We need a small work-class ROV for our wreck experiments: a vehicle on a tether, with two arms and a camera head that the pilot can turn. Our people will fly it through flooded rooms in shallow wrecks, pick things up with one hand and work on them with the other. We build it ourselves, two a year, with help from ordinary job shops, and we'll swap joints between trials. Parts and outside work should stay under €90,000 a vehicle.

It works in the sea down to 30 m (IP68) and has to hold its place in a one-knot current. It must pass through 0.9 m square hatches with its arms stretched ahead. Each arm lifts 1 kg, in air too, because we calibrate on the bench. It reaches at least 550 mm from the shoulder and grips things up to 70 mm thick. The pilot needs to see from the hands up to the horizon. A stop button at the desk has to end every motion, while the arms and the grip hold and the picture stays on. Afterwards the arms must know their position without being driven to end stops; inside a wreck there's no room for that. If power is lost for good, the vehicle should drift up, not sink.

The desk supplies 48 V and 1,200 W. We already have the tether: it comes with an M20 x 1.5 inlet for the vehicle and an 8 mm shackle on its strain grip. A deck crane lifts the vehicle on a single hook, and two people carry it before that, so aim for 80 kg dry.

## Design

## What the dive and the bench ask

At 30 m the sea presses with 1025 × 9.81 × 30 = 0.30 MPa. The bench is harder on the arms than the sea, since nothing there carries their weight. One knot on a front of 0.67 × 0.58 m drags with about 0.5 × 1025 × 0.514² × 0.39 × 1.2 = 63 N, before the tether's share.

| Question | Chosen | Loses, and why |
|---|---|---|
| Thrusters | two astern, one vertical | a fourth for sideways: 4 × 48 V × 6 A = 1,152 W leaves 48 W for everything else |
| Float | PVC foam, 130 kg/m³ | syntactic foam of 400 kg/m³ lifts 0.63 kg a litre, not 0.90, and costs more; its depth isn't needed |
| Power electronics | flat box full of oil | the same box dry: its 4 mm lid over 203 mm sees 0.5 × 0.30 × (203/4)² = 390 MPa, twice its yield |
| Main arm joints | strain-wave reducers | planetary gears with 1° of play move the load 11 mm at 628 mm |

## Upright and nearly weightless

The float lies on top of a frame of 35 × 3 mm aluminium tube; most heavy parts hang below. Head and arms pull the nose down, so the float's stern is hollow and floods, and two lead bricks of 4.9 kg hang under it. With its oil the vehicle weighs about 102 kg and floats about 7 N light, with its buoyancy 100 mm above its weight.

A post stands on the deck and reaches up through the float for the crane's M12 eye bolt. At twice the vehicle's weight its three M6 screws see 2,000 / (3 × 20.1) = 33 MPa. The vehicle hangs about 5° askew, and the hook pulls in the eye, about 40 mm above the 178 mm post; that adds 2,000 × sin 5° × 218 / (1.5 × 17 × 20.1) = 74 MPa.

## Three propellers

Each 176 mm propeller takes 1.4 N m at 1,500 rpm, or 220 W, for an estimated 100 N. An ideal disc of that size would need 142 W. The stern pair turns the vehicle by pushing unequally. The third stands in a 192 mm duct through the float, on three thin vanes. The junction box lies under half of that duct and leaves perhaps 50 to 70 N for climbing. Only the stern pair's inlets have guards, and a finger fits through their 22 mm gaps; every inlet and outlet, the duct's too, must get a finger-proof one, at some cost in thrust.

## Dry where it must be

Converter and controller sit in a dry tube of 150 mm with 10 mm walls, at 0.30 × 75 / 10 = 2.3 MPa. Thruster drivers, contactor and fuses sit in the oil-filled box. A compensator holds the oil 0.15 bar over the sea, so folded 3 mm sheet is enough. This is a cost choice: one milled dry housing for everything would be a large block, mostly cut away.

## One drive, eight times

Swing, pitch, elbow and roll share one layout, in two sizes: frameless motor, brake, reducer and driver board on one axis. A rod from the output runs through the hollow rotor to an absolute encoder, so the joint knows its angle at power-on. The link masses are estimates.

| Axis | Asks, in air with 1 kg | Gives |
|---|---|---|
| Pitch | 7.9 kg × 9.81 × 0.35 m = 27 N m | 0.32 × 160 × 0.7 = 36, rated 34; brake 48 |
| Swing | 6 N m at 10° of heel | same drive |
| Elbow | 4.3 kg × 9.81 × 0.25 m = 11 N m | 0.23 × 120 × 0.7 = 19, rated 16; brake 36 |
| Roll | 2.2 N m with the hand bent | same drive |
| Wrist yaw | 2.2 N m | 1.7 × 2 = 3.4, rated 3 |
| Wrist pitch | 2.2 N m | 3 |

Two 5 mm dowels on a 24 mm circle carry the shoulder's 57 N m peak into the link: 57 / (2 × 0.012) = 2.4 kN each, or 121 MPa in shear, with six M4 screws clamping beside them. The swing's output bearing also carries about 33 N m of tilting load, to be checked against the reducer bought.

## A hand that keeps hold

A worm servo turns two meshing gears, and parallel links of 44 mm carry the fingers. They open 2 × 44 × sin 66° = 80 mm. At 4.5 N m each finger presses with 2.25 / 0.044 = 51 N, and the worm keeps the grip without power.

## Making two a year

No piece has tooling of its own.

| Pieces | Material | Process, and what it asks |
|---|---|---|
| Float, nose halves, keel | foam | routed; seams lie on the block's own faces |
| Frame, decks, gussets | aluminium 6061-T6 | sawn, bent or laser-cut, welded; every tube floods from below and vents at its top |
| Arm links, wrist, palm | aluminium 6061-T6 | milled; pockets open to a face |
| Drive housings, thruster bodies | aluminium 6061-T6 | turned; stator and plate seats of a drive in one chucking |
| Box trough and lid, crossbar, tilt table | aluminium 5052-H32 | laser-cut; it takes folds that would crack 6061-T6 |
| Shafts, output hubs, pinions | stainless steel 316 | turned; pinions hobbed |
| Large gears | phosphor bronze | hobbed |
| Bushes, shoulder boxes, saddles | acetal | turned or milled |
| Propellers, lamp bodies | PA12 | nylon powder printing |
| Shrouds | PETG | filament printing, vanes on the bed |
| Gaskets, jaw pads | NBR | laser-cut sheet |

Motors, reducers, servos, brakes, seals, connectors, cameras and bulbs are bought.

## Cables and the stop circuit

The inlet screws into a block under the deck, with its tails potted behind it; a 12 mm lug with a 9 mm hole takes the shackle, so the plug carries no pull. One 24 V and CAN harness runs down each arm. Two tether cores put the stop button in series with the coil of a two-pole contactor. It drops the thrusters' 48 V and the arms' and head's 24 V, and the brakes fall in. Cameras and lamps are fed ahead of it.

## Building and swapping

The frame is welded and coated first. Drives, thrusters and dry housings are closed and tested on the bench, then bolted on; float, arms and head follow, and oil and final trimming come last. A drive comes out whole, after its screws and its output hub's. Some neighbours must come off first: a nose half for the swing, the drained oil box and the trunnion for the pitch, the elbow's cheek and cap for the elbow, wrist and knuckle for the roll.

## Check against the brief

| Target | Verdict |
|---|---|
| Two a year | met: no tooling |
| €90,000 | not costed; served by the shared drive, PVC foam and folded box |
| 30 m, IP68 | to be tested; shaft seals are rated 10 bar |
| One knot | to be tested: about 200 N, less what the new guards and the power limit cost, against 63 N and the tether, but only nose-on |
| 0.9 m hatch | missed with the head level: about 670 wide, 960 high; about 830 high with the head down; the right arm's cables must run above the skids: 960 − 220 = 740 |
| 1 kg in air | torque met by calculation on every axis; the swing's output bearing is still to be checked |
| 550 mm reach | met: 240 + 240 + 163 = 643 mm |
| 70 mm grip | met: 80 mm |
| View | met: 85° down to 5° up |
| Stop and hold | partly missed: wrists and head have no brakes, so a loaded hand may sink in air and the head may tip; the wrists' motors and the tilt servo need spring-applied brakes, and room for them; the pan's axis is upright and needs none |
| Position after a stop | met for the six arm axes, by absolute encoders; open for the jaws, whose servo isn't specified with one and must be |
| Drift up | to be tested empty, since 7 N is under 1% of its weight; missed with a 1 kg steel piece in hand, which weighs 8.5 N in water, and by more with one in each; two litres more foam must go in, besides what floats the new guards and brakes: 7 + 2 × 8.8 − 2 × 8.5 = 8 N up, to be tested with both hands full, but diving empty then takes 7 + 2 × 8.8 = 25 N of thrust |
| 48 V, 1,200 W | missed flat out: 864 W for thrusters and 528 W for the converter; the controller must hold the thrusters to 1,200 − 528 = 672 W together, less the tether's loss, still to be measured: at 25 A each 0.1 Ω takes 25² × 0.1 = 63 W |
| Tether's inlet and shackle | met |
| Swapping joints | met |
| Single hook | met; it should hang about 5° stern-down |
| 80 kg dry | missed: about 92 kg, and 102 with its oil, before the new guards, brakes and foam; that's too much for two to carry, so it must roll to the crane on a cradle with braked wheels |

The lead that balances the nose is much of the excess mass. Steel of 1 kg at full reach, 0.9 m ahead of the centre of gravity, tips the vehicle about 4°. The right arm's cables loop some 220 mm below the skids; the 960 and 830 mm given for the hatch include this loop, and it can snag. Beyond 60° of wrist yaw the controller narrows the wrist's pitch, and under the head it keeps the arms below the camera canisters.

## Bare blades and wrists that sink

None of these changes is in the model below yet. The guards, brakes, foam, cable run and jaw encoder hold up its release; the cradle and the power limit must be ready by the first launch.

design.py (build123d, millimetres) builds the pieces and their assembly, and ends with product, the parts list, where each made piece names the folder of its shop programs. Part 1 of 5:

FILE: design.py
"""Dog: a tethered wreck ROV with three thrusters, two seven-axis arms and a pan-and-tilt head."""

import math
from collections import defaultdict
from functools import cache

from build123d import *


# ---------------------------------------------------------------- sizes
# Frame
TUBE_D, TUBE_WALL, ELBOW_BEND, RAIL_BEND = 35, 3, 40, 70
FRAME_Y, POST_X, SKID_X, SKID_Z = 240, 12, 680, 250
KNEE_X, FOOT_X = 640, 466
GUSSET_X, GUSSET_Z, GUSSET_T = 622, 552, 8
FLOOD_D, FOOT_DRAIN_D, RAIL_VENTS = 6, 16, (110, 250)  # every tube floods from below and vents at its top
POST_BANDS, BAND_W, BAND_T = (292, 556), 9, 0.7
DECK_Z, DECK_T, DECK_X0, DECK_X1 = 616, 10, -6, 770
RAIL_Z = DECK_Z - TUBE_D / 2
FLOOR_T, FLOOR_X0 = 6, 105
FLOOR_Z = SKID_Z + FLOOR_T / 2
BEAM_W, BEAM_L, BEAM_T, BEAM_SINK = 90, 430, 16, 5
BEAM_BOLTS = [(x, y) for x in (-30, 30) for y in (-55, 55)]
BOOM_W, BOOM_H, BOOM_TOP = 25, 22, 586
BOOM_BOLTS = (-28, 28)

# Float: rows of height, stern, nose and half width
FLOAT_Z, FLOAT_TOP, SEAM_X, SEAM_GAP = DECK_Z + DECK_T, 808, 600, 0.6
FLOAT_ROWS = [(620, -4, 872, 274), (705, 20, 890, 268), (814, 98, 864, 214)]
TAPER_X, TAPER_Y, STERN_R, TAPER_R, NOSE_R = 700, 72, 40, 450, 85
CHIN_X, CHIN_Z, BROW_X, BROW_Z = 690, 674, 560, 754
TOP_EDGE_R, LOW_EDGE_R = 30, 10
CREASE_Y, CREASE_Z, CREASE_R = 264, 688, 12
DUCT_X, DUCT_D, DUCT_WALL, DUCT_LIP = 400, 200, 4, 15
KEEL_X0, KEEL_X1, KEEL_Y, KEEL_T = 20, 545, 220, 60
# Trim: head and arms weigh the nose down, so the stern floods and carries the lead
FLOOD_ROOMS = [(32, 285, 245, 64, 50), (52, 285, 235, 44, 100), (90, 275, 215, 24, 155)]  # stern, front, half width, width of the way to the duct, height
FLOOD_VENT_D, KEEL_BAY_X, KEEL_BAY_Y = 10, 270, 185
PLUG_WAY = 50  # the keel is open from the duct to its bay, for the lift thruster's plug and lead
HOIST_X, HOIST_D, HOIST_SINK, HOIST_FOOT, HOIST_FOOT_T, HOIST_PCD = 535, 30, 4, 46, 20, 34  # the lifting post, sunk in the float a little ahead of the centre of gravity
LEAD_L, LEAD_W, LEAD_T, LEAD_Y, LEAD_BOLT = 150, 65, 45, 108, 45
KEEL_BOLTS = [(x, y) for x in (310, 505) for y in (-185, 185)]
KEEL_LEG_BOLTS = [(60, y) for y in (-202, 202)]
NOSE_BOLTS = [(640, 70), (640, 185)]
INSERT_D, INSERT_L, SLEEVE_D, SLEEVE_FLANGE = 20, 30, 16, 2
WELL_D, WELL_TOP, WELL_VENT_D = 126, 722, 9  # room for a swing drive and its lead, which vents into the seam

# Thrusters: z runs forward from the middle of the propeller
THRUSTER_X, THRUSTER_Y, THRUSTER_Z, LIFT_Z = 30, 120, 460, 772
BODY_D, BODY_BORE, BODY_Z0, BODY_Z1, CAP_Z1 = 72, 60, 95, 295, 299
SPIGOT_L, SPIGOT_SCREW, SPIGOT_RELIEF, PORT_FLAT, PORT_STEP, PORT_SEAT_D = 18, 6, 8.5, 33.5, 27, 32  # the seat takes a 22 mm socket
BODY_RINGS, RING_W, RING_DEPTH = range(160, 233, 18), 1.5, 0.5
TAIL_Z0, TAIL_D, COLLAR_Z, COLLAR_D, COLLAR_PCD = 18, 32, 32, 56, 44
AFT_BEARING_Z, FORE_BEARING_Z, STATOR_Z, STATOR_L = 36, 247, 125, 60
TRACK_L, PRELOAD_GAP = 20, 1.5  # the seals' ceramic sleeve, and the room of the wave washer
PORT_Z, PORT_TURN, CLAMP_Z, CLAMP_W, CLAMP_D = 205, 60, 265, 30, 88
PROP_D, PROP_HUB_D, PROP_HUB_L, PROP_PITCH, PROP_PIN_Z = 176, 30, 28, 88, 11  # it takes 1.4 N m at 1500 rpm and gives about 100 N
BLADE_ROWS = [(10, 22, 14), (30, 38, 7.5), (50, 50, 5), (70, 48, 3.4), (PROP_D / 2 - 1, 24, 2.2)]  # radius, chord and thickness
BLADE_EDGE, BLADE_FILLET = 1.4, 3
SHROUD_D, SHROUD_BORE, SHROUD_L, VANE_L = 196, 182, 70, 12
WIRE_D, SPOKES, GUARD_R0, GUARD_R1, GUARD_Z0, GUARD_Z1 = 4, 8, 94, 40, 42, 100  # a wire thick enough to weld
GUARD_RINGS = (0.25, 0.58, 0.92)
DOME_D, DOME_L, DOME_SEAT = 84, 62, 39
PYLON_BOLT = 11
DUCT_CLAMP_D, DUCT_CLAMP_T, DUCT_CLAMP_PCD, DUCT_VANE, DUCT_FOOT, DUCT_PINCH = 80, 20, 174, 5, 14, (48, 18)

# Pressure housing and junction box
HULL_X, HULL_Z, HULL_D, HULL_WALL, HULL_L = 212, 345, 150, 10, 280
HULL_SEAT, HULL_SPIGOT, HULL_SCREW, HULL_DOME, HULL_FLAT = 132, 22, 8, 42, 70
HULL_RELIEF, PRY_W, PRY_DEPTH = 11, 2.5, 4
HULL_PORTS, DOME_ANODE = [(0, -11), (0, 22)], (-25, 8)
SADDLE_Y, SADDLE_T, SADDLE_H, SADDLE_BOLT, STRAP_T, LINER_T, LINER_GAP = 90, 20, 42.5, 92, 1.5, 2, 1.6
TRAY_W, TRAY_L, TRAY_T, TRAY_DROP, TRAY_BOLT = 110, 215, 3, 22, 56
BOX_X0, BOX_X1, BOX_Y, BOX_H, BOX_WALL, BOX_END = 402, 645, 205, 122, 3, 6
BOX_X, BOX_L = (BOX_X0 + BOX_X1) / 2, BOX_X1 - BOX_X0
RIM_T, RIM_W, GASKET_T, GASKET_GAP, LID_T = 12, 20, 1.5, 1.25, 4
BOX_PORTS, REAR_THREADS = [(-165, 65), (-125, 95), (125, 95), (165, 65)], (20, 16, 16, 16)
CONNECTORS = {12: (14, 24, 17), 16: (16, 28, 22), 20: (18, 32, 27)}  # thread: its length, the height outside, the hexagon
BOX_BLEED, BOX_DRAIN, PLUG_L = (88, -168), (80, 0), 4  # it is bled through the lid and drained through the floor
FRONT_OIL_PORTS, REAR_OIL_PORTS = [(-20, 112), (20, 112)], [(0, 112)]  # one for each shoulder's box, and one for the compensator
BOX_BOLTS = [(x, y) for x in (-80, 80) for y in (-170, 170)]
CHASSIS_T, ESC_SPOTS, CONTACTOR_SPOT, FUSE_SPOT = 4, [(-45, -115), (-45, 0), (-45, 115)], (50, -105), (50, 50)
FUSE_BLOCK_SPOT, VIDEO_SPOT, UNIT_H, FUSE_INLET, FUSE_LOOP = (50, -43), (35, 142), 20, (-30, -47), (-23, -31)
SEALING_T = 1.5  # the washers that seal the box's bolts
CHASSIS_TOP = BOX_WALL + SEALING_T + CHASSIS_T
COMPENSATOR_X, COMPENSATOR_D, COMPENSATOR_L, COMPENSATOR_BOLT, COMPENSATOR_PORT = 182, 140, 150, 45, (0, -45, -22)  # it stands in the flooded room
TETHER_X, TETHER_L, TETHER_W, TETHER_DROP, TETHER_FLANGE, TETHER_WALL, TETHER_STUD, TETHER_WELL = -1, 56, 36, 72, 10, 20, 22, 26
TETHER_FLANGE_W, TOW_EYE, TOW_HOLE, TOW_R, TOW_T = 64, (-26, -22), 9, 12, 12  # the eye is for an 8 mm shackle, whose jaw is 16 wide
TRIM_SPOTS, TRIM_T, ANODE_SPOTS, ANODE_T = [(121, -38), (121, 38)], 19, [(355, -185), (355, 185)], 14

# Joint drive: z runs toward the output from the face that the reducer bears on
REDUCERS = {17: (62, 26, 56), 20: (70, 30, 63)}  # size: diameter, length, bolt circle
CASE_SCREWS = {17: 8, 20: 12}  # M3; they hold 76 and 128 N m
RATIOS = {17: 120, 20: 160}
MOTORS = {17: (45, 32, 50), 20: (50, 35, 53)}  # size: the stator's diameter and bore, and the can's diameter round it
LONGER = {17: 0, 20: 4}  # the shoulder's motor is longer, and all behind it lies so much further back
SEAT_T, SEAL_D, SEAL_W, HUB_D, HUB_Z0, HUB_Z1, HUB_PCD, PILOT_D = 10, 47, 7, 36, 2, 12, 24, 41
CAN_D, CAN_FLANGE, CAN_L, CAN_BORE, SEAL_BORE, CAP_T, CAP_BOSS, CAP_PCD = 50, 6, 48, 39, 40, 4, 8, 45
STACK_AT, PLATE_AT, BRAKE_AT, DISC_AT, BOARD_AT = 5.5, 21, 28, 36.3, 41.5  # depths behind the reducer
STACK_L, COIL_HEAD, COIL_STEP, HALL_RING = 14, 2.5, 1.5, (27, 1)  # the stator's iron, how far its coils stand out of it and in from its rim, and the bore and thickness of its Hall board
AIR_GAP, MAGNET_OVER, ROTOR_RIM, ROTOR_WEB, ROTOR_HUB = 0.3, 0.5, 3, 2, (13, 10)  # the magnets pass the iron at each end; they lie on a rim, which a web joins to the hub
FRONT_RIM, REAR_RIM, PLATE_BOSS, PLATE_STOP, PLATE_TIGHT, PLATE_SINK = 2.5, 5, 21, 0.75, 0.05, 0.1  # both plates are thin under the coils, and are pressed in from the front, each to a shoulder
GENERATOR_FLAT, DISC_FLAT, LEAD_PCD, CUP_FLOOR = 2.5, 3.5, 31, -11.5
ROD_D, ROD_L, MAGNET_D, MAGNET_T, MAGNET_GAP = 2, 67, 6, 2.5, 2  # a rod through the hollow rotor brings the output's angle to the encoder
HUB_PIN_D, HUB_PIN_L, HUB_PIN_FIT = 5, 20, 5.03  # two dowels carry the peak torque from the reducer through the hub into the link
BRAKE_PCD, DRIVER_D, BOARD_T = 26, 37, 1.6
BRIDGE_SPOT, BRIDGE_SIZE, THERMAL_PAD = (-0.5, -8.2), (7, 5, 1), (12, 8)  # the driver's bridge, and the pad that takes its heat to the cap
ROTOR_SEAT, SLIDING_SEAT, ROTOR_PRELOAD_GAP = 15.99 / 2, 16.025 / 2, 1  # bearings 688: the front one in M7; the rear one slides on a wave washer in F7, which the plate's press fit closes to G7
CASE_RING, LARGE_CASE_RING, HUB_RING, FACE_GROOVE = 48, 54, 31, 0.75  # O-rings of 1 mm in the reducer's faces

# Arms: x runs along each link, y along its hinge
SWING_X, SHOULDER_Y, PITCH_X, PITCH_Z, UPPER_L, FORE_L = 723, 170, 60, 523, 240, 240
YOKE_Y, YOKE_T, YOKE_TOP, YOKE_HALF, YOKE_LOW, YOKE_BOLT = 45, 16, 60, 45, 42, 20
POD_STEP, POD_L, POD_W, POD_H, POD_PORT, POD_VENT, POD_GROOVE = 42, 100, 76, 64, 68, 90, 9
POD_BORE, POD_RUN_OUT = MOTORS[20][2] + 1, 2  # the plates' tap drills stop short of the bore
POD_GASKET_T, POD_GAP = 1, 0.8  # free and squeezed
POD_RING, POD_RING_W, POD_RING_DEPTH, POD_SLEEVE_D, POD_WASHER_T = 76, 2.7, 1.5, 6, 0.8  # an O-ring of 2 mm seals the box on its cheek
GLAND_BORE, POD_PLUGS = 19, [(-20, -4), (20, -4)]
GLAND_L, GLAND_WELL, GLAND_SPLICE, GLAND_CABLES = 26, 22, 8, [(-1.2, 5.2, 9), (-1.2, -5.2, 9), (6.6, 0, 6)]  # each cable's place and diameter in the resin
POD_BOLTS = [(-38, 52), (0, 52), (38, 52), (-34, -37), (34, -37)]
POD_LID_SCREWS = [(x, z) for x in (-32, 32) for z in (-26, 26)]
POD_PLATE_SCREWS = [(y, z) for y in (54, 82) for z in (-21, 0, 21)]
ARM_Y, ARM_Z, ARM_WALL, ELBOW_R, CLEVIS_X, STEP_X = 34, 29, 10, 33, 188, 150
ARM_POCKETS, ARM_BUSH_D, TRUNNION_D, TRUNNION_PCD, LEAD_HOLE_X = [(14, 88), (104, 140)], 38, 30, 40, 96
COVER_W, COVER_T, LONG_COVER, SHORT_COVER = 64, 2, (3, 92), (94, 150)
LONG_COVER_SCREWS = [(8, -28), (8, 0), (8, 28), (44, -28), (44, 28), (80, -28), (80, 28)]
SHORT_COVER_SCREWS = [(x, y) for x in (99, 145) for y in (-20, 0, 20)]
UNDER_COVER, UNDER_COVER_T, UNDER_COVER_SCREWS = (6, 86), 6, [(x, y) for x in (14, 78) for y in (-28, 28)]
ARM_ANODE, PALM_ANODE_X, DRUM_ANODE_Y, ANODE_STUD = (128, 12), 94, -37, 5
CHEEK_SCREWS = [(x, z) for x in (160, 178) for z in (-18, 18)]
CAP_RECESS_D, ELBOW_BUSH_D = 32, 54
KNUCKLE_R, KNUCKLE_Y, EAR_X, EAR_T, EAR_Y, EAR_Z, NECK_D = 36, 23, 52, 7, 56, 26, 46
KNUCKLE_SCREWS, DRUM_SCREW_X = [(40, -12), (40, 12)], 134
EAR_BOLTS = [(y, z) for y in (-45, 45) for z in (-14, 14)]
DRUM_D, DRUM_BORE, DRUM_X0, DRUM_X1, DRUM_LID_T, DRUM_LIP = 100, 94, 84, 184, 10, 2
FORK_Z, FORK_T, FORK_W, FORK_BOLT = 33, 10, 42, 12
WRIST_X0, WRIST_X1, WRIST_Y, WRIST_Z, WRIST_CORNER = -42, 27, 30, 32, 10
GEARMOTOR_D, GEARMOTOR_L, YAW_MOTOR_L, GEARMOTOR_PCD, HEX_AF, PITCH_FACE, YAW_FACE = 24, 62, 50, 16, 6, 18, -19
HEX_SOCKET = HEX_AF + 0.05  # the broach's size, which takes the widest bought shaft; retaining compound fills the play
WRIST_DRIVER, WRIST_DRIVER_Y, WRIST_DRIVER_SCREW, WRIST_LEADS, WRIST_LEAD_HOLE = (22, 14, 40), 36, 6, (34, 17), 9  # inside the drum's lid
WRIST_YAW, WRAP_R, WRAP_START = 92, 52, 146  # the yaw's range each way; the radius at which the leads wind round the block, and the angle at which they reach it
LOOP_X, LOOP_BEND, LOOP_START = -91, 11, 45  # the leads' service loops in the drum: their middle, their bend and the angle of their mouth
ENCODER_RING, ENCODER_R, ENCODER_D, ENCODER_L, ENCODER_LEAD = (28, 39, 0.6), 17.5, 8, 15, 4.5  # each wrist axis has a ring and a read head
MODULE, GEAR_TEETH, PINION_TEETH, GEAR_T, BACKLASH, YAW_GEAR_PCD = 1, 36, 18, 8, 0.1, 25
MESH = MODULE * (GEAR_TEETH + PINION_TEETH) / 2
STRAP_Y, STRAP_W, STRAP_R, STRAP_NECK, WRIST_HUB_PCD, STRAP_BORE = 31, 8, 20, 26, 33, 27
PALM_X0, PALM_X1, PALM_Y, PALM_FRONT, PALM_BACK = 49, 106, 54, 20, -17
LINK_L, LINK_W, LINK_T, DRIVE_PIN_R, DRIVE_PIN_D, PIN_D, PIN_TIGHT = 44, 10, 16, 12, 4, 5, 0.02
JAW_BUSH_D, JAW_BUSH_L, CRANK_BUSH_L, PIN_SLEEVE_D, JAW_BUSH_TIGHT, JAW_BUSH_PLAY = 7, 16.2, 25, 6, 0.06, 0.15
PIN_FIT = PIN_D + 0.03  # the cover's reamed seats for the cranks' pins
PIN_SLEEVE_BORE = 3.97  # reamed 5/32 inch, tight on the drive pin
INNER_PIVOT, OUTER_PIVOT = (86, MODULE * GEAR_TEETH / 2), (80, 32)
JAW_PINION = (INNER_PIVOT[0] - math.sqrt(MESH**2 - 12**2), -INNER_PIVOT[1] - 12)
SERVO_L, SERVO_W, SERVO_H, SERVO_SHIFT, OUTBOARD_D, OUTBOARD_SEAT = 40, 20, 25, 10, 5, 7
PALM_SCREWS = [(56, -47), (56, 47), (56, 14)]
FINGER_T, FINGER_TIP, PAD_T, PAD_L, JAW_OPEN = 28, 163, 3, 32, 66
PAD_SLOTS = [(137, 20), (145, 16), (153, 12)]  # place and length

# Head: about the tilt axis, x stands out from the table and the camera looks along -z
PAN_X, HEAD_Z, TILT_Z = 1025, 616, 712
HEAD_R, HEAD_Y, HEAD_WALL, SERVO_D, SERVO_LONG = 48, 76, 7, 62, 48
FOOT_D, FOOT_T, FOOT_BOLT, FOOT_SINK, SERVO_SINK = 70, 8, 28, 5, 5
HEAD_REBATE, SMALL_SEALING_T = 2, 1
LEAD_IN, LEAD_IN_ANGLE = 0.4, 30  # the idle bearing's O-ring enters the side's bore over it
TABLE_X, TABLE_T, TABLE_Z0, TABLE_Z1, TABLE_LEG_R = 52, 3, -66, 42, 30
BAR_X, BAR_T, BAR_BEND, BAR_W, BAR_Z, BAR_BOLT_Y = 66, 6, 8, 32, -30, 70
WING_Y, WING_ANGLE, WING_X, WING_END, LAMP_Y, LAMP_TURN = 152, 55, 166, 256, 242, 42
CAMERA_Y, CAMERA_W, CAMERA_L, SHOE_Y, SHOE_W, SHOE_ARCH = -40, 44, 96, 4, 36, 12
TIE_Y, TIE_WING, TIE_W = 106, 0.75, 4
BUNDLE_D, BUNDLE_TIE_D, BUNDLE_TIES = 9, 2.5, (9, 10, 13, 15)  # each of the right arm's two cables, their ties, and the points of their loop where they are tied
CANISTER_Y, CANISTER_LEAN, CANISTER_SPLAY, CANISTER_OFF, CANISTER_GRIP, CANISTER_SCREW = 128, 15, 9, 48, 21, 8
CANISTER_D, CANISTER_NECK, CANISTER_FLARE, CANISTER_TOP, CANISTER_END = 50, 45, 72, 88, -108
LAMP_D, LAMP_BOSS, KNOB_D = 80, 43, 70

POSES = {"right": (4, 44, 17.1, 0, -5, 0, 1), "left": (10, 64, -73, 88, -88, -25, 1)}
ARM_AXES = ("swing", "pitch", "elbow", "roll", "wrist yaw", "wrist pitch", "jaws")
HEAD_TILT = 23

# ---------------------------------------------------------------- features
X, Y, Z = Vector(1, 0, 0), Vector(0, 1, 0), Vector(0, 0, 1)
ON, UNDER = (Align.CENTER, Align.CENTER, Align.MIN), (Align.CENTER, Align.CENTER, Align.MAX)
CUT = Mode.SUBTRACT
PITCHES = {2: 0.4, 2.5: 0.45, 3: 0.5, 4: 0.7, 5: 0.8, 6: 1, 8: 1.25, 12: 1.75}
CORES = {2: 1.6, 2.5: 2.05, 3: 2.5, 4: 3.3, 5: 4.2, 6: 5, 8: 6.8, 12: 10.2}
CLEAR = {2.5: 2.9, 3: 3.4, 4: 4.5, 5: 5.5, 6: 6.6, 8: 9}
COUNTERBORES = {3: 6.5, 4: 8, 5: 10, 6: 11, 8: 15}
FINE_PITCH = 1.5  # of the connectors M16 and M20
RELIEF, RELIEF_TAPER = 0.75, 3  # a bore is so much wider a side where cross holes break in, and its O-ring passes them untouched
RUN_OUT = 3  # pitches that a tap drill goes past its thread


def at(point, way):
    """The place at a point whose z looks along way."""
    way = Vector(way).normalized()
    return Location(Plane(point, x_dir=X if abs(way.X) < 1e-6 else Y.cross(way) if abs(way.Y) < 1e-6 else Z.cross(way), z_dir=way))


def polar(r, angle, z=0):
    return Vector(r * math.cos(math.radians(angle)), r * math.sin(math.radians(angle)), z)


def ring(d, count, z=0, start=0, place=Location()):
    """Points evenly spaced on a bolt circle."""
    return [(place * Pos(polar(d / 2, start + k * 360 / count, z))).position for k in range(count)]


def around(d, count, z, start=0):
    """Points on a cylinder, each with its outward direction."""
    return [(p, Vector(p.X, p.Y, 0).normalized()) for p in ring(d, count, z, start)]


def level(spots, z):
    return [(x, y, z) for x, y in spots]


def box(x0, x1, y0, y1, z0, z1, mode=Mode.ADD):
    with Locations((min(x0, x1), min(y0, y1), min(z0, z1))):
        Box(abs(x1 - x0), abs(y1 - y0), abs(z1 - z0), align=Align.MIN, mode=mode)


def boss(points, way, d, height):
    with Locations(*[at(p, way) for p in points]):
        Cylinder(d / 2, height, align=ON)


def drill(points, way, d, depth):
    """Holes into a face that looks along way."""
    with Locations(*[at(p, way) for p in points]):
        Cylinder(d / 2, depth, align=UNDER, mode=CUT)


def tap(points, way, m, depth, run_out=RUN_OUT):
    """Blind threads, with the tap drill's run-out and point."""
    core, deep = CORES[m] / 2, depth + run_out * PITCHES[m]
    with Locations(*[at(p, way) for p in points]):
        revolved([(0, 0), (m / 2, 0), (m / 2, -depth), (core, -depth), (core, -deep), (0, -deep - core * math.tan(math.radians(31)))], CUT)


def counterbore(points, way, m, depth, head):
    drill(points, way, CLEAR[m], depth)
    drill(points, way, COUNTERBORES[m], head)


def countersink(points, way, m, depth):
    r, hole = 1.12 * m + 0.05, CLEAR[m] / 2
    with Locations(*[at(p, way) for p in points]):
        revolved([(0, 0), (r, 0), (hole, hole - r), (hole, -depth), (0, -depth)], CUT)


def outline(corners):
    """A face through corners (u, v); a third number chamfers that corner, or rounds it if it is negative."""
    shape = Face(Wire.make_polygon([c[:2] for c in corners]))
    for u, v, size in (c for c in corners if len(c) > 2):
        vertex = shape.vertices().sort_by_distance((u, v, 0))[0]
        shape = shape.chamfer_2d(size, size, [vertex]) if size > 0 else shape.fillet_2d(-size, [vertex])
    return shape


def revolved(corners, mode=Mode.ADD):
    """The solid that a profile of (radius, z) sweeps about z."""
    add(Solid.revolve(Plane.XZ * outline(corners), 360, Axis.Z), mode=mode)


def o_ring_groove(r, z, cord):
    """The corners of a piston groove in a profile that runs along +z: 20% squeeze."""
    half, floor = {1.5: 2.15, 2: 2.65, 3: 3.65}[cord] / 2, r - 0.8 * cord
    return [(r, z - half), (floor, z - half), (floor, z + half), (r, z + half)]


def relieved_bore(r, mouth, way, depth):
    """The corners of a seal's bore from its mouth inward, which is way along z."""
    return [(r + RELIEF, mouth, 0.5), (r + RELIEF, mouth + way * depth), (r, mouth + way * (depth + RELIEF_TAPER))]


def stepped_spigot(r, mouth, way, depth):
    """The corners of the spigot that fills such a bore, from its shoulder inward."""
    step = mouth + way * (depth - 0.3)
    return [(r + RELIEF, mouth), (r + RELIEF, step, 0.3), (r, step)]


def teeth(count):
    """An involute spur gear's face, with a tooth on +x."""
    pitch = MODULE * count / 2
    base, tip, root = pitch * math.cos(math.radians(20)), pitch + MODULE, pitch - 1.25 * MODULE
    involute = lambda r: math.tan(a := math.acos(base / r)) - a
    half = lambda r: math.degrees((math.pi * MODULE / 2 - BACKLASH) / (2 * pitch) + involute(pitch) - involute(r))
    first = max(base, root)
    radii = [first + (tip - first) * (k / 4) ** 1.5 for k in range(5)]
    edges, step = [], 360 / count
    for turn in (k * step for k in range(count)):
        for side in (-1, 1):
            edges.append(Edge.make_spline([polar(r, turn + side * half(r)) for r in radii]))
            if root < base:
                edges.append(Edge.make_line(polar(root, turn + side * half(base)), polar(base, turn + side * half(base))))
        edges.append(Edge.make_three_point_arc(polar(tip, turn - half(tip)), polar(tip, turn), polar(tip, turn + half(tip))))
        edges.append(Edge.make_three_point_arc(polar(root, turn + half(first)), polar(root, turn + step / 2), polar(root, turn + step - half(first))))
    return Face(Wire(edges))


def hexagon(across_flats):
    return outline([tuple(polar(across_flats / math.sqrt(3), 60 * k))[:2] for k in range(6)])


def bent(points, radius, d, wall=None):
    """Tube or wire along straight runs joined by bends."""
    with BuildLine() as path:
        FilletPolyline(*points, radius=radius)
    start = Plane(points[0], z_dir=Vector(points[1]) - Vector(points[0]))
    section = Face(Wire.make_circle(d / 2, start), [Wire.make_circle(d / 2 - wall, start)] if wall else [])
    return Solid.sweep(section, path.wire())


def folded(points, radius, thickness):
    """The section of a bent sheet about its middle line; radius is the inner one."""
    sides = []
    for side in (1, -1):
        corners = []
        for k, p in enumerate(map(Vector, points)):
            a = (p - Vector(points[k - 1]) if k else Vector(points[1]) - p).normalized()
            b = (Vector(points[k + 1]) - p).normalized() if k < len(points) - 1 else a
            q = p + Z.cross(a + b) * (side * thickness / 2 / (1 + a.dot(b)))
            turn = a.cross(b).Z * side
            corners.append((q.X, q.Y) if abs(turn) < 1e-6 else (q.X, q.Y, -radius if turn > 0 else -radius - thickness))
        sides.append(corners)
    return outline(sides[0] + sides[1][::-1])


def case_screws(size, z=0, place=Location()):
    return ring(REDUCERS[size][2], CASE_SCREWS[size], z, 180 / CASE_SCREWS[size], place)


def hub_pins(z=0, place=Location()):
    return ring(HUB_PCD, 2, z, 90, place)


def seat(place, size):
    """A drive's seat in a wall: the bore for pilot and seal, and the threads."""
    drill([place.position], -Plane(place).z_dir, SEAL_D, SEAT_T)
    drill(case_screws(size, 0, place), -Plane(place).z_dir, 3, SEAT_T)


def hub_seat(point, way, depth):
    """A link's pilot recess, six screw holes and two dowel holes for a drive's hub."""
    drill([point], way, HUB_D + 0.05, 1)
    drill(ring(HUB_PCD, 6, place=at(point, way)), way, CLEAR[4], depth)
    drill(hub_pins(place=at(point, way)), way, HUB_PIN_FIT, depth)


# ---------------------------------------------------------------- float
@cache
def float_body():
    with BuildPart() as hull:
        for z, stern, nose, y in FLOAT_ROWS:
            with BuildSketch(Plane.XY.offset(z)):
                side = [(stern, y, -STERN_R), (TAPER_X, y, -TAPER_R), (nose, y - TAPER_Y, -NOSE_R)]
                add(outline([(u, -v, r) for u, v, r in side] + side[::-1]))
        loft()
        with BuildSketch(Plane.XZ):
            with BuildLine():
                Polyline((BROW_X, FLOAT_TOP), (-20, FLOAT_TOP), (-20, FLOAT_Z), (CHIN_X, FLOAT_Z))
                TangentArc((BROW_X, FLOAT_TOP), (900, BROW_Z), tangent=(1, 0))
                TangentArc((CHIN_X, FLOAT_Z), (900, CHIN_Z), tangent=(1, 0))
                Line((900, CHIN_Z), (900, BROW_Z))
            make_face()
        extrude(amount=300, both=True, mode=Mode.INTERSECT)
        for way, radius in ((1, TOP_EDGE_R), (-1, LOW_EDGE_R)):
            flat = [f for f in hull.faces() if f.geom_type in (GeomType.PLANE, GeomType.CYLINDER) and f.normal_at().Z * way > 0.9]
            fillet([e for f in flat for e in f.edges() if e.length < 400 or abs(e.center().Y) > 100 or e.center().X < 200], radius)
        with BuildSketch(Plane.YZ):
            add(outline([(CREASE_Y - 14, FLOAT_Z - 7), (CREASE_Y + 30, FLOAT_Z - 7), (CREASE_Y + 30, CREASE_Z + 40), (CREASE_Y, CREASE_Z, -CREASE_R), (CREASE_Y, FLOAT_Z + 7, -LOW_EDGE_R)]))
            mirror(about=Plane.YZ)
        extrude(amount=900, mode=CUT)
    return hull.part


def flood_room(x0, x1, y, way):
    """The plan of one step of the flooded room, with its way to the duct."""
    side = [(x0, y, -20), (x1, y, -20), (x1, way / 2, -10), (DUCT_X, way / 2)]
    return outline([(u, -v, *rest) for u, v, *rest in side] + side[::-1])


def make_float():
    with BuildPart() as piece:
        add(float_body())
        box(SEAM_X, 900, -300, 300, 600, 820, CUT)
        mouth, bore = DUCT_D / 2 + DUCT_LIP, DUCT_D / 2 + 0.2
        with Locations((DUCT_X, 0, 0)):
            revolved([(0, 600), (bore, 600), (bore, FLOAT_TOP, -DUCT_LIP), (mouth + 5, FLOAT_TOP), (mouth + 5, 820), (0, 820)], CUT)
        for *plan, height in FLOOD_ROOMS:
            extrude(Pos(0, 0, FLOAT_Z) * flood_room(*plan), height, dir=Z, mode=CUT)
        drill(level(KEEL_BOLTS, FLOAT_Z), -Z, INSERT_D + 0.5, INSERT_L)
        drill([(HOIST_X, 0, FLOAT_Z)], -Z, HOIST_D + 1, FLOAT_TOP - FLOAT_Z)
        drill([(HOIST_X, 0, FLOAT_Z)], -Z, HOIST_FOOT + 2, HOIST_FOOT_T + 1)
    return piece.part


def make_left_nose():
    with BuildPart() as piece:
        add(float_body())
        box(SEAM_X + SEAM_GAP, 900, SEAM_GAP / 2, 300, 600, 820, Mode.INTERSECT)
        drill([(SWING_X, SHOULDER_Y, 600)], -Z, WELL_D, WELL_TOP - 600)
        drill([(SEAM_X + SEAM_GAP, SHOULDER_Y, WELL_TOP - WELL_VENT_D / 2 - 1)], -X, WELL_VENT_D, SWING_X - SEAM_X - WELL_D / 2 + 5)
        drill(level(NOSE_BOLTS, FLOAT_Z), -Z, INSERT_D + 0.5, INSERT_L)
    return piece.part


def make_right_nose():
    with BuildPart() as piece:
        add(mirror(make_left_nose(), Plane.XZ, mode=Mode.PRIVATE))
    return piece.part


PYLON_X = THRUSTER_X + CLAMP_Z + CLAMP_W / 2
PYLON_W = 40


def make_keel():
    with BuildPart() as piece:
        with BuildSketch(Plane.XY.offset(DECK_Z - KEEL_T)):
            side = [(KEEL_BAY_X, KEEL_BAY_Y, -20), (KEEL_X0, KEEL_BAY_Y, -8), (KEEL_X0, KEEL_Y, -20), (KEEL_X1, KEEL_Y, -20)]
            add(outline([(u, -v, r) for u, v, r in side] + side[::-1]))
            with Locations((DUCT_X, 0)):
                Circle(DUCT_D / 2 - DUCT_WALL, mode=CUT)
                Rectangle(DUCT_X - KEEL_BAY_X, PLUG_WAY, align=(Align.MAX, Align.CENTER), mode=CUT)
            with Locations((PYLON_X, -THRUSTER_Y), (PYLON_X, THRUSTER_Y)):
                RectangleRounded(CLAMP_W + 8, PYLON_W + 8, 8, mode=CUT)
            with Locations(*KEEL_BOLTS, *KEEL_LEG_BOLTS):
                Circle(SLEEVE_D / 2 + 0.25, mode=CUT)
        extrude(amount=KEEL_T)
    return piece.part


LINER_L = FLOAT_TOP - FLOAT_Z - 6


def make_duct_liner():
    with BuildPart() as piece:
        add(tube(DUCT_D, DUCT_WALL, LINER_L))
        drill([(-DUCT_D / 2, 0, FLOOD_ROOMS[-1][-1] - FLOOD_VENT_D / 2)], -X, FLOOD_VENT_D, 2 * DUCT_WALL)  # lets the flooded room's air out
    return piece.part


def make_float_insert():
    r = INSERT_D / 2
    with BuildPart() as piece:
        revolved([(4, 0), (r, 0, 0.5), *o_ring_groove(r, 10, 2), *o_ring_groove(r, 20, 2), (r, INSERT_L, 1), (4, INSERT_L)])  # the grooves key it into its resin
    return piece.part


def make_keel_sleeve():
    with BuildPart() as piece:
        revolved([(4.5, -SLEEVE_FLANGE), (16, -SLEEVE_FLANGE, 0.5), (16, 0), (SLEEVE_D / 2, 0), (SLEEVE_D / 2, KEEL_T, 0.5), (4.5, KEEL_T)])
    return piece.part


def make_lifting_post():
    """The sling's eye bolt, ISO 3266 M12, is screwed into it for launch and recovery."""
    r, top = HOIST_D / 2, FLOAT_TOP - HOIST_SINK - FLOAT_Z
    with BuildPart() as piece:
        revolved([(0, 0), (HOIST_FOOT / 2, 0, 0.5), (HOIST_FOOT / 2, HOIST_FOOT_T, 0.5), (r, HOIST_FOOT_T), (r, top, 1), (0, top)])
        tap([(0, 0, top)], Z, 12, 26)
        tap(ring(HOIST_PCD, 3), -Z, 6, 12)
    return piece.part


# ---------------------------------------------------------------- frame
POST_L, SKID_L, BOW_L = DECK_Z - SKID_Z - ELBOW_BEND, SKID_X - POST_X - 2 * ELBOW_BEND, 2 * (FRAME_Y - ELBOW_BEND)
RAIL_PATH = [(POST_X + 6, 0, RAIL_Z), (KNEE_X, 0, RAIL_Z), tuple(Vector(FOOT_X, 0, SKID_Z) + Vector(KNEE_X - FOOT_X, 0, RAIL_Z - SKID_Z).normalized() * 6)]
RAIL_SLOPE = math.atan2(RAIL_Z - SKID_Z, KNEE_X - FOOT_X)
KNEE_CENTRE = (KNEE_X - RAIL_BEND / math.tan(RAIL_SLOPE / 2), RAIL_Z - RAIL_BEND)
FOOT_DRAIN = FOOT_X + TUBE_D / 2 / math.tan(RAIL_SLOPE) - POST_X - ELBOW_BEND


def tube(d, wall, length):
    with BuildPart() as piece:
        with BuildSketch():
            Circle(d / 2)
            Circle(d / 2 - wall, mode=CUT)
        extrude(amount=length)
    return piece.part


def make_stern_post():
    with BuildPart() as piece:
        add(tube(TUBE_D, TUBE_WALL, POST_L))
        drill([(-TUBE_D / 2, 0, POST_L - FLOOD_D - 2)], -X, FLOOD_D, 2 * TUBE_WALL)
    return piece.part


def make_skid():
    with BuildPart() as piece:
        add(tube(TUBE_D, TUBE_WALL, SKID_L))
        drill([(TUBE_D / 2, 0, z) for z in (100, SKID_L - 100)], X, FLOOD_D, TUBE_D)
        drill([(-TUBE_D / 2, 0, FOOT_DRAIN)], -X, FOOT_DRAIN_D, TUBE_D / 2)  # the rail's leg drains into the skid
    return piece.part


def make_bow_tube():
    with BuildPart() as piece:
        add(tube(TUBE_D, TUBE_WALL, BOW_L))
        drill([(0, TUBE_D / 2, BOW_L / 2)], Y, FLOOD_D, TUBE_D)
    return piece.part


def make_side_rail():
    with BuildPart() as piece:
        add(bent(RAIL_PATH, RAIL_BEND, TUBE_D, TUBE_WALL))
        drill([(POST_X, 0, RAIL_Z + 30)], Z, TUBE_D, 60)
        drill([(FOOT_X + 50, 0, SKID_Z)], X, TUBE_D, 100)
        drill([(x, 0, DECK_Z) for x in RAIL_VENTS], Z, FLOOD_D, TUBE_D)
    return piece.part


def make_knee_gusset():
    """Props the deck's overhang on the rail's knee; y is the height."""
    with BuildPart() as piece:
        with BuildSketch():
            add(outline([(KNEE_CENTRE[0] + 28, GUSSET_Z), (GUSSET_X, GUSSET_Z, -3), (GUSSET_X, DECK_Z), (KNEE_CENTRE[0] + 28, DECK_Z)]))
            with Locations(KNEE_CENTRE):
                Circle(RAIL_BEND + TUBE_D / 2, mode=CUT)
        extrude(amount=GUSSET_T, dir=Z)
    return piece.part


PYLON_BOLTS = [(PYLON_X, side * THRUSTER_Y + y) for side in (-1, 1) for y in (-PYLON_BOLT, PYLON_BOLT)]
DUCT_BOLTS = [(DUCT_X + p.X, p.Y) for p in ring(DUCT_CLAMP_PCD, 3)]
HOIST_BOLTS = [(HOIST_X + p.X, p.Y) for p in ring(HOIST_PCD, 3)]
DECK_BEAM_BOLTS = [(SWING_X + x, y) for x, y in BEAM_BOLTS]
ALL_NOSE_BOLTS = [(x, side * y) for side in (-1, 1) for x, y in NOSE_BOLTS]
TETHER_BOLTS = [(TETHER_X + x, y) for x in (10, 42) for y in (-25, 25)]
COMPENSATOR_BOLTS = [(COMPENSATOR_X + x, 0) for x in (-COMPENSATOR_BOLT, COMPENSATOR_BOLT)]
LEAD_SPOTS = [(DECK_X0 + LEAD_W / 2, y) for y in (-LEAD_Y, LEAD_Y)]
LEAD_BOLTS = [(x, y + v) for x, y in LEAD_SPOTS for v in (-LEAD_BOLT, LEAD_BOLT)]


def top_deck_outline():
    y = FRAME_Y + TUBE_D / 2
    with BuildSketch() as deck:
        add(outline([(DECK_X0, -y, -15), (SEAM_X, -y, -100), (DECK_X1, -225, -20), (DECK_X1, 225, -20), (SEAM_X, y, -100), (DECK_X0, y, -15)]))
        with Locations((DUCT_X, 0)):
            Circle(DUCT_D / 2 - DUCT_WALL, mode=CUT)
            with PolarLocations(DUCT_CLAMP_PCD / 2 + 10, 3):
                SlotCenterToCenter(20, DUCT_FOOT)  # the lugs for the duct clamp's feet
        with Locations((155, -100), (155, 100)):
            RectangleRounded(210, 170, 30, mode=CUT)
        with Locations(*[(x, side * (FRAME_Y - 11)) for x in RAIL_VENTS for side in (-1, 1)]):
            SlotOverall(32, 10, rotation=90, mode=CUT)  # lead the rails' air into the flooded room
        with Locations((407, -168), (407, 168)):
            RectangleRounded(155, 95, 20, mode=CUT)
        with Locations((675, 0)):
            RectangleRounded(150, 80, 25, mode=CUT)  # between it and the duct the deck is whole, and carries the lifting post to the rails
        with Locations((620, -120), (620, 120)):
            RectangleRounded(55, 60, 20, mode=CUT)
        with Locations((SWING_X, -SHOULDER_Y), (SWING_X, SHOULDER_Y)):
            Circle(37, mode=CUT)
            with Locations((-45, 0)):
                SlotOverall(36, 20, mode=CUT)
        with Locations(*KEEL_BOLTS, *ALL_NOSE_BOLTS):
            Circle(CLEAR[8] / 2, mode=CUT)
    return deck.sketch


def make_top_deck():
    with BuildPart() as piece:
        extrude(top_deck_outline(), DECK_T, dir=Z)
        countersink(level(PYLON_BOLTS, DECK_T), Z, 6, DECK_T)
        countersink(level(HOIST_BOLTS, 0), -Z, 6, DECK_T)
        drill(level(DECK_BEAM_BOLTS + LEAD_BOLTS + KEEL_LEG_BOLTS, DECK_T), Z, 8, DECK_T)
        drill(level(COMPENSATOR_BOLTS, DECK_T), Z, CLEAR[6], DECK_T)
        drill(level(DUCT_BOLTS, DECK_T), Z, 5, DECK_T)
        drill(level(TETHER_BOLTS, DECK_T), Z, 6, DECK_T)
    return piece.part


SADDLE_BOLTS = [(HULL_X + x, y) for x in (-SADDLE_BOLT, SADDLE_BOLT) for y in (-SADDLE_Y, SADDLE_Y)]
FLOOR_THREADS = SADDLE_BOLTS + [(BOX_X + x, y) for x, y in BOX_BOLTS] + TRIM_SPOTS + ANODE_SPOTS


def bottom_deck_outline():
    x, y, r = SKID_X - TUBE_D / 2, FRAME_Y - TUBE_D / 2, ELBOW_BEND - TUBE_D / 2 + 3
    with BuildSketch() as deck:
        side = [(FLOOR_X0, SADDLE_Y + 14, -5), (HULL_X, SADDLE_Y + 14, -20), (HULL_X + 40, y, -20), (x, y, -r)]
        add(outline([(u, -v, size) for u, v, size in side] + side[::-1]))
        with Locations((BOX_X1 - 20 - 155, 0)):
            RectangleRounded(310, 300, 25, mode=CUT)  # open under the box, and under the duct behind it
        with Locations((HULL_X, 0)):
            RectangleRounded(150, 130, 25, mode=CUT)
        with Locations((BOX_X, -185), (BOX_X, 185)):
            SlotOverall(120, 36, mode=CUT)
    return deck.sketch


def make_bottom_deck():
    with BuildPart() as piece:
        extrude(bottom_deck_outline(), FLOOR_T, dir=Z)
        drill(level(FLOOR_THREADS, FLOOR_T), Z, 6, FLOOR_T)
    return piece.part


def make_arm_beam():
    with BuildPart() as piece:
        with BuildSketch():
            RectangleRounded(BEAM_W, BEAM_L, 20)
        extrude(amount=BEAM_T)
        for y in (-SHOULDER_Y, SHOULDER_Y):
            drill([(0, y, BEAM_T)], Z, REDUCERS[20][0] + 2, BEAM_T - SEAT_T)
            seat(at((0, y, SEAT_T), -Z), 20)
        counterbore(level(BEAM_BOLTS, 0), -Z, 8, BEAM_T, BEAM_SINK)
        drill([(x, 0, 0) for x in BOOM_BOLTS], -Z, 8, BEAM_T)
    return piece.part


def make_head_boom():
    x0, x1, low, pad = SWING_X - BEAM_W / 2, PAN_X + 40, BOOM_TOP - BOOM_H, DECK_Z - BEAM_T
    with BuildPart() as piece:
        with BuildSketch(Plane.XZ):
            add(outline([(x0, low, 0.5), (x1, low, 0.5), (x1, BOOM_TOP, 0.5), (x0 + BEAM_W + 15, BOOM_TOP, -10), (x0 + BEAM_W, pad), (x0, pad, 0.5)]))
        extrude(amount=BOOM_W / 2, both=True)
        counterbore([(SWING_X + x, 0, low) for x in BOOM_BOLTS], -Z, 8, pad - low, 9)
        counterbore([(PAN_X + x, 0, low) for x in (-FOOT_BOLT, FOOT_BOLT)], -Z, 5, BOOM_H, FOOT_SINK)
    return piece.part


def make_tether_block():
    """The inlet is screwed into its aft wall, with its tails potted in the well behind; the lug takes the shackle of the tether's grip."""
    (x, z), low = TOW_EYE, -TETHER_DROP - TETHER_W / 2
    with BuildPart() as piece:
        with BuildSketch(Plane.XZ):
            add(outline([(0, 0), (0, low, -3), (TETHER_L, low, -3), (TETHER_L, 0)]))
        extrude(amount=TETHER_W / 2, both=True)
        box(0, TETHER_L, -TETHER_FLANGE_W / 2, TETHER_FLANGE_W / 2, -TETHER_FLANGE, 0)
        with BuildSketch(Plane.XZ):
            add(outline([(1, z + TOW_R), (x - TOW_R, z + TOW_R, 1 - TOW_R), (x - TOW_R, z - TOW_R, 1 - TOW_R), (1, z - TOW_R)]))
        extrude(amount=TOW_T / 2, both=True)
        fillet([e for e in piece.edges().filter_by(Axis.Y) if abs(e.center().X) < 0.01 and abs(e.length - TOW_T) < 0.01], 8)
        drill([(x, TOW_T / 2, z)], Y, TOW_HOLE, TOW_T)
        drill([(u - TETHER_X, v, 0) for u, v in TETHER_BOLTS], Z, CLEAR[6], TETHER_FLANGE)
        drill([(TETHER_L, 0, -TETHER_DROP)], X, TETHER_WELL, TETHER_L - TETHER_WALL)
        drill([(0, 0, -TETHER_DROP)], -X, 20, TETHER_WALL)
    return piece.part


# ---------------------------------------------------------------- thrusters
SPIGOT_R, BEARING_SEAT = BODY_BORE / 2 - 0.03, 28.01 / 2  # bearing 6001 in H7: its outer ring slides

TAIL_SCREWS, CAP_SCREWS = (BODY_Z0 + SPIGOT_SCREW, 30), (BODY_Z1 - SPIGOT_SCREW, 30)
TAIL_RING_Z, CAP_RING_Z = BODY_Z0 + SPIGOT_L - 4.5, BODY_Z1 - SPIGOT_L + 4.5


def make_thruster_body():
    r, bore = BODY_D / 2, BODY_BORE / 2
    with BuildPart() as piece:
        rings = [c for z in BODY_RINGS for c in ((r, z), (r - RING_DEPTH, z), (r - RING_DEPTH, z + RING_W), (r, z + RING_W))]
        revolved([(r, BODY_Z0, 0.5), *rings, (r, BODY_Z1, 0.5), *relieved_bore(bore, BODY_Z1, -1, SPIGOT_RELIEF), (bore, PORT_Z + 14), (PORT_STEP, PORT_Z + 14), (PORT_STEP, STATOR_Z + STATOR_L), (bore, STATOR_Z + STATOR_L),
                  *relieved_bore(bore, BODY_Z0, 1, SPIGOT_RELIEF)[::-1]])
        for point, way in around(BODY_D, 3, *TAIL_SCREWS) + around(BODY_D, 3, *CAP_SCREWS):
            countersink([point], way, 3, 8)
        drill([(0, -r, PORT_Z)], -Y, PORT_SEAT_D, r - PORT_FLAT)  # a flat seat for the connector's O-ring
        drill([(0, -r, PORT_Z)], -Y, 16, 14)
    return piece.part


def make_thruster_tail():
    r, end = BODY_D / 2, BODY_Z0 + SPIGOT_L
    with BuildPart() as piece:
        revolved([(12, TAIL_Z0, 0.5), (TAIL_D / 2, TAIL_Z0, 0.5), (TAIL_D / 2, COLLAR_Z), (COLLAR_D / 2, COLLAR_Z, 0.5), (COLLAR_D / 2, COLLAR_Z + 16), (r, BODY_Z0 - 8), (r, BODY_Z0, 0.5), *stepped_spigot(SPIGOT_R, BODY_Z0, 1, SPIGOT_RELIEF),
                  *o_ring_groove(SPIGOT_R, TAIL_RING_Z, 2), (SPIGOT_R, end, 1), (20, end, 0.5), (20, 60), (BEARING_SEAT, 50), (BEARING_SEAT, AFT_BEARING_Z), (10.5, AFT_BEARING_Z), (10.5, TAIL_Z0 + 2 * SEAL_W), (12, TAIL_Z0 + 2 * SEAL_W)])
        tap(ring(COLLAR_PCD, 3, COLLAR_Z, 90), -Z, 4, 9)
        for point, way in around(BODY_BORE + 2 * RELIEF, 3, *TAIL_SCREWS):
            tap([point], way, 3, 6)
    return piece.part


def make_thruster_cap():
    r, start, shoulder = BODY_D / 2, BODY_Z1 - SPIGOT_L, FORE_BEARING_Z + 8 + PRELOAD_GAP
    with BuildPart() as piece:
        revolved([(BEARING_SEAT, FORE_BEARING_Z, 0.5), (19, FORE_BEARING_Z, 0.5), (19, start), (SPIGOT_R, start, 1), *o_ring_groove(SPIGOT_R, CAP_RING_Z, 2), *stepped_spigot(SPIGOT_R, BODY_Z1, -1, SPIGOT_RELIEF)[::-1],
                  (r, BODY_Z1, 0.5), (r, CAP_Z1, 1), (0, CAP_Z1), (0, start - 2), (11, start - 2), (11, shoulder), (BEARING_SEAT, shoulder)])
        tap([(0, 0, CAP_Z1)], Z, 6, 12)
        for point, way in around(BODY_BORE + 2 * RELIEF, 3, *CAP_SCREWS):
            tap([point], way, 3, 6)
    return piece.part


def make_thruster_shaft():
    hub, journal = PROP_HUB_L / 2, 12.01 / 2  # bearing 6001 on m5
    with BuildPart() as piece:
        revolved([(0, -hub - 11), (4, -hub - 11, 0.6), (4, -hub + 4), (5, -hub + 4, 0.3), (5, hub + TRACK_L), (journal, hub + TRACK_L, 0.3), (journal, AFT_BEARING_Z + 8), (8, AFT_BEARING_Z + 8, 0.5),
                  (8, FORE_BEARING_Z, 0.5), (journal, FORE_BEARING_Z), (journal, FORE_BEARING_Z + 9, 0.5), (0, FORE_BEARING_Z + 9)])
        drill([(8, 0, PROP_PIN_Z)], X, 3 - PIN_TIGHT, 16)
    return piece.part


def make_right_propeller():
    """Three blades of constant pitch, with thick roots that are blended into the hub."""
    with BuildPart() as blade:
        for r, chord, thick in BLADE_ROWS:
            with BuildSketch(Plane.YZ.offset(r)):
                with BuildLine(Rot(0, 0, math.degrees(math.atan(PROP_PITCH / (2 * math.pi * r))))):
                    for s in (1, -1):
                        ThreePointArc((-chord / 2, s * BLADE_EDGE / 2), (0, s * thick / 2), (chord / 2, s * BLADE_EDGE / 2))
                        Line((s * chord / 2, -BLADE_EDGE / 2), (s * chord / 2, BLADE_EDGE / 2))
                make_face()
        loft()
    with BuildPart() as piece:
        Cylinder(PROP_HUB_D / 2, PROP_HUB_L, rotation=(0, 0, 60))
        with PolarLocations(0, 3):
            add(blade.part)
        fillet([e for e in piece.edges().filter_by(GeomType.BSPLINE) if abs(math.hypot((e @ 0.5).X, (e @ 0.5).Y) - PROP_HUB_D / 2) < 0.01], BLADE_FILLET)
        Cylinder(5.15, PROP_HUB_L, mode=CUT)
        box(-10.5, 10.5, -1.7, 1.7, PROP_PIN_Z - 1.5, PROP_HUB_L, CUT)
    return piece.part


def make_left_propeller():
    with BuildPart() as piece:
        add(mirror(make_right_propeller(), Plane.XZ, mode=Mode.PRIVATE))
    return piece.part


def make_shroud():
    r, bore, z0 = SHROUD_D / 2, SHROUD_BORE / 2, COLLAR_Z - SHROUD_L
    with BuildPart() as piece:
        revolved([(bore + 1, z0), (bore + 4, z0), (r, COLLAR_Z - 22, -60), (r, COLLAR_Z, 1), (bore - 1, COLLAR_Z, 1), (bore - 1, -15, -60)])
        with BuildSketch(Plane.XY.offset(COLLAR_Z - VANE_L)):
            Circle(COLLAR_D / 2)
            with PolarLocations((bore + 2) / 2, 4, 45):
                Rectangle(bore + 2, 5)
            Circle(TAIL_D / 2 + 0.2, mode=CUT)
        extrude(amount=VANE_L)
        drill(ring(COLLAR_PCD, 3, COLLAR_Z, 90), Z, CLEAR[4], VANE_L)
        drill(ring(2 * GUARD_R0, SPOKES, COLLAR_Z, 22.5), Z, WIRE_D + 0.4, 9)
    return piece.part


SPOKE_PATH = [(GUARD_R0, 0, COLLAR_Z - 8), (GUARD_R0, 0, GUARD_Z0), (GUARD_R1, 0, GUARD_Z1)]


def make_guard_spoke():
    with BuildPart() as piece:
        add(bent(SPOKE_PATH, 4, WIRE_D))
    return piece.part


def guard_ring_place(k):
    """Radius and height of a ring that lies on the outside of the spokes."""
    a, b = Vector(SPOKE_PATH[1]), Vector(SPOKE_PATH[2])
    p = a + (b - a) * GUARD_RINGS[k] + Y.cross(b - a).normalized() * (WIRE_D - 0.04)
    return p.X, p.Z


def guard_ring(k):
    with BuildPart() as piece:
        Torus(guard_ring_place(k)[0], WIRE_D / 2)
    return piece.part


def make_large_guard_ring():
    return guard_ring(0)


def make_middle_guard_ring():
    return guard_ring(1)


def make_small_guard_ring():
    return guard_ring(2)


def make_thruster_nose():
    r = DOME_D / 2
    with BuildPart() as piece:
        revolved([(r - 12, 0, 0.5), (r, 0, 2), (r, DOME_L, -34), (6.5, DOME_L), (6.5, DOME_SEAT), (3.3, DOME_SEAT), (3.3, DOME_SEAT - 9), (r - 12, DOME_SEAT - 9)])
    return piece.part


PINCH_Y = -(CLAMP_D / 2 + 5)


def make_thruster_pylon():
    top = DECK_Z - THRUSTER_Z
    with BuildPart() as piece:
        with BuildSketch() as plate:
            Circle(CLAMP_D / 2)
            with Locations((0, top / 2)):
                RectangleRounded(PYLON_W, top, 6)
            with Locations((0, PINCH_Y + 4)):
                Rectangle(26, 22)
            fillet([v for v in plate.vertices() if abs(math.hypot(v.X, v.Y) - CLAMP_D / 2) < 0.01 and abs(v.Y) > 1], 6)
            Circle(BODY_D / 2, mode=CUT)
            with Locations((0, PINCH_Y + 4)):
                Rectangle(6, 30, mode=CUT)
        extrude(amount=CLAMP_W)
        tap([(x, top, CLAMP_W / 2) for x in (-PYLON_BOLT, PYLON_BOLT)], Y, 6, 14)
        drill([(13, PINCH_Y, CLAMP_W / 2)], X, CLEAR[5], 13)
        drill([(0, PINCH_Y, CLAMP_W / 2)], X, 5, 13)
    return piece.part


def make_duct_clamp():
    """A thin collar on three vanes that stand edge-on in the jet; it comes out of the duct with its thruster."""
    (x, y), r = DUCT_PINCH, DUCT_CLAMP_PCD / 2
    with BuildPart() as piece:
        with BuildSketch() as plate:
            Circle(DUCT_CLAMP_D / 2)
            with PolarLocations(r / 2, 3):
                Rectangle(r, DUCT_VANE)
            with PolarLocations(r, 3):
                Circle(DUCT_FOOT / 2)
            add(outline([(0, -4), (x + 6, -4), (x + 12, -DUCT_VANE / 2), (x + 12, DUCT_VANE / 2), (x + 6, DUCT_VANE / 2, -3), (x + 6, y), (0, y)]))
            fillet([v for v in plate.vertices() if abs(math.hypot(v.X, v.Y) - DUCT_CLAMP_D / 2) < 0.01 or r - DUCT_FOOT / 2 < math.hypot(v.X, v.Y) < r - 5], 3)
            Circle(BODY_D / 2, mode=CUT)
            add(outline([(0, y - 13), (x + 8, y - 13), (x + 8, y - 7), (0, y - 7)]), mode=CUT)
        extrude(amount=DUCT_CLAMP_T)
        drill(ring(DUCT_CLAMP_PCD, 3, DUCT_CLAMP_T), Z, CLEAR[5] + 0.5, DUCT_CLAMP_T)
        drill([(x, y, DUCT_CLAMP_T / 2)], Y, CLEAR[5], 10)
        drill([(x, y - 10, DUCT_CLAMP_T / 2)], Y, 5, y - 6)
    return piece.part


# ---------------------------------------------------------------- pressure housing
HULL_INNER = HULL_SEAT / 2 - 0.08  # with room for the hard anodising of both faces
HULL_RING_Z = -HULL_SPIGOT + 5


def make_pressure_tube():
    r, h, seat_r = HULL_D / 2, HULL_L / 2, HULL_SEAT / 2
    with BuildPart() as piece:
        end = [(r, h - PRY_W, 0.5), (r - PRY_DEPTH, h - PRY_W), (r - PRY_DEPTH, h, 0.3), *relieved_bore(seat_r, h, -1, HULL_RELIEF), (seat_r, h - HULL_SPIGOT - 2), (r - HULL_WALL, h - HULL_SPIGOT - 2)]  # two levers in the rebate lift the dome
        revolved(end + [(u, -z, *rest) for u, z, *rest in end[::-1]])
        for point, way in around(HULL_D, 4, h - HULL_SCREW, 45) + around(HULL_D, 4, HULL_SCREW - h, 45):
            countersink([point], way, 4, 12)
        tap([(0, -r, 0)], -Y, 4, ANODE_STUD + 0.6)
    return piece.part


def make_end_dome():
    r = HULL_D / 2
    with BuildPart() as piece:
        revolved([(48, -HULL_SPIGOT, 0.5), (HULL_INNER, -HULL_SPIGOT, 1.5), *o_ring_groove(HULL_INNER, HULL_RING_Z, 3), *stepped_spigot(HULL_INNER, 0, -1, HULL_RELIEF)[::-1], (r, 0, 0.5),
                  (r, HULL_DOME, -(r - HULL_FLAT / 2)), (0, HULL_DOME), (0, HULL_DOME - 14), (36, HULL_DOME - 14), (48, HULL_DOME - 26)])
        for port, thread in zip(HULL_PORTS, (20, 12)):
            drill([(*port, HULL_DOME)], Z, thread, 14)
        tap([(*DOME_ANODE, HULL_DOME)], Z, 4, ANODE_STUD + 1)
        tap([(x, -TRAY_DROP + 14, -HULL_SPIGOT) for x in (-TRAY_BOLT, TRAY_BOLT)], -Z, 4, 9)
        for point, way in around(HULL_SEAT + 2 * RELIEF, 4, -HULL_SCREW, 45):
            tap([point], way, 4, 9)
    return piece.part


CONVERTER_Z, CONTROLLER_Z = -50, -150
CONVERTER_HOLES = [(x, CONVERTER_Z + z) for x in (-25.4, 25.4) for z in (-24.1, 24.1)]  # half-brick footprint
CONTROLLER_SIZE, CONTROLLER_HOLES = (90, 110), [(x, y) for x in (-40, 40) for y in (-50, 50)]
TRAY_THREADS = CONVERTER_HOLES + [(x, CONTROLLER_Z + y) for x, y in CONTROLLER_HOLES]


def make_board_tray():
    with BuildPart() as piece:
        with BuildSketch(Plane.YZ):
            add(folded([(-TRAY_DROP + 24, -TRAY_T / 2), (-TRAY_DROP - TRAY_T / 2, -TRAY_T / 2), (-TRAY_DROP - TRAY_T / 2, -TRAY_L)], 4, TRAY_T))
        extrude(amount=TRAY_W / 2, both=True)
        box(-TRAY_BOLT - 6, TRAY_BOLT + 6, -TRAY_DROP + 6, -TRAY_DROP + 24, -TRAY_T, 0)
        box(-36, 36, -TRAY_DROP + 12, 10, -TRAY_T, 0, CUT)
        drill([(x, -TRAY_DROP + 14, 0) for x in (-TRAY_BOLT, TRAY_BOLT)], Z, CLEAR[4], TRAY_T)
        drill([(x, -TRAY_DROP, z) for x, z in TRAY_THREADS], Y, 3, TRAY_T)
    return piece.part


def make_saddle():
    with BuildPart() as piece:
        with BuildSketch():
            with Locations((0, FLOOR_Z - HULL_Z + SADDLE_H / 2)):
                RectangleRounded(2 * SADDLE_BOLT + 20, SADDLE_H, 2)
            Circle(HULL_D / 2, mode=CUT)
        extrude(amount=SADDLE_T / 2, both=True)
        drill([(x, FLOOR_Z - HULL_Z + SADDLE_H, 0) for x in (-SADDLE_BOLT, SADDLE_BOLT)], Y, CLEAR[6], SADDLE_H)
    return piece.part


STRAP_FOOT = FLOOR_Z - HULL_Z + SADDLE_H


def make_hull_strap():
    r, foot, end = HULL_D / 2 + LINER_GAP, STRAP_FOOT, SADDLE_BOLT + 9
    with BuildPart() as piece:
        with BuildSketch():
            add(outline([(r, 0), (r, foot, -2 - STRAP_T), (end, foot), (end, foot + STRAP_T), (r + STRAP_T, foot + STRAP_T, -2), (r + STRAP_T, 0)]))
            mirror(about=Plane.YZ)
            with BuildLine():
                CenterArc((0, 0), r, 0, 180)
                CenterArc((0, 0), r + STRAP_T, 0, 180)
                Line((r, 0), (r + STRAP_T, 0))
                Line((-r, 0), (-r - STRAP_T, 0))
            make_face()
        extrude(amount=SADDLE_T / 2, both=True)
        drill([(x, foot + STRAP_T, 0) for x in (-SADDLE_BOLT, SADDLE_BOLT)], Y, CLEAR[6], STRAP_T)
    return piece.part


# ---------------------------------------------------------------- junction box: about the middle of its underside
LID_SCREWS = [(55 * i, 65 * k) for i in range(-2, 3) for k in range(-3, 4) if abs(i) == 2 or abs(k) == 3]
ESC_HOLES, CONTACTOR_HOLES = [(-25, 0), (25, 0)], [(0, -30), (0, 30)]
FUSE_SIZE, FUSE_HOLES, FUSE_OUTLETS = (80, 130), [(x, y) for x in (-35, 35) for y in (-60, 60)], (-42, -14, 14, 42)


def shifted(spots, by):
    return [(x + by[0], y + by[1]) for x, y in spots]
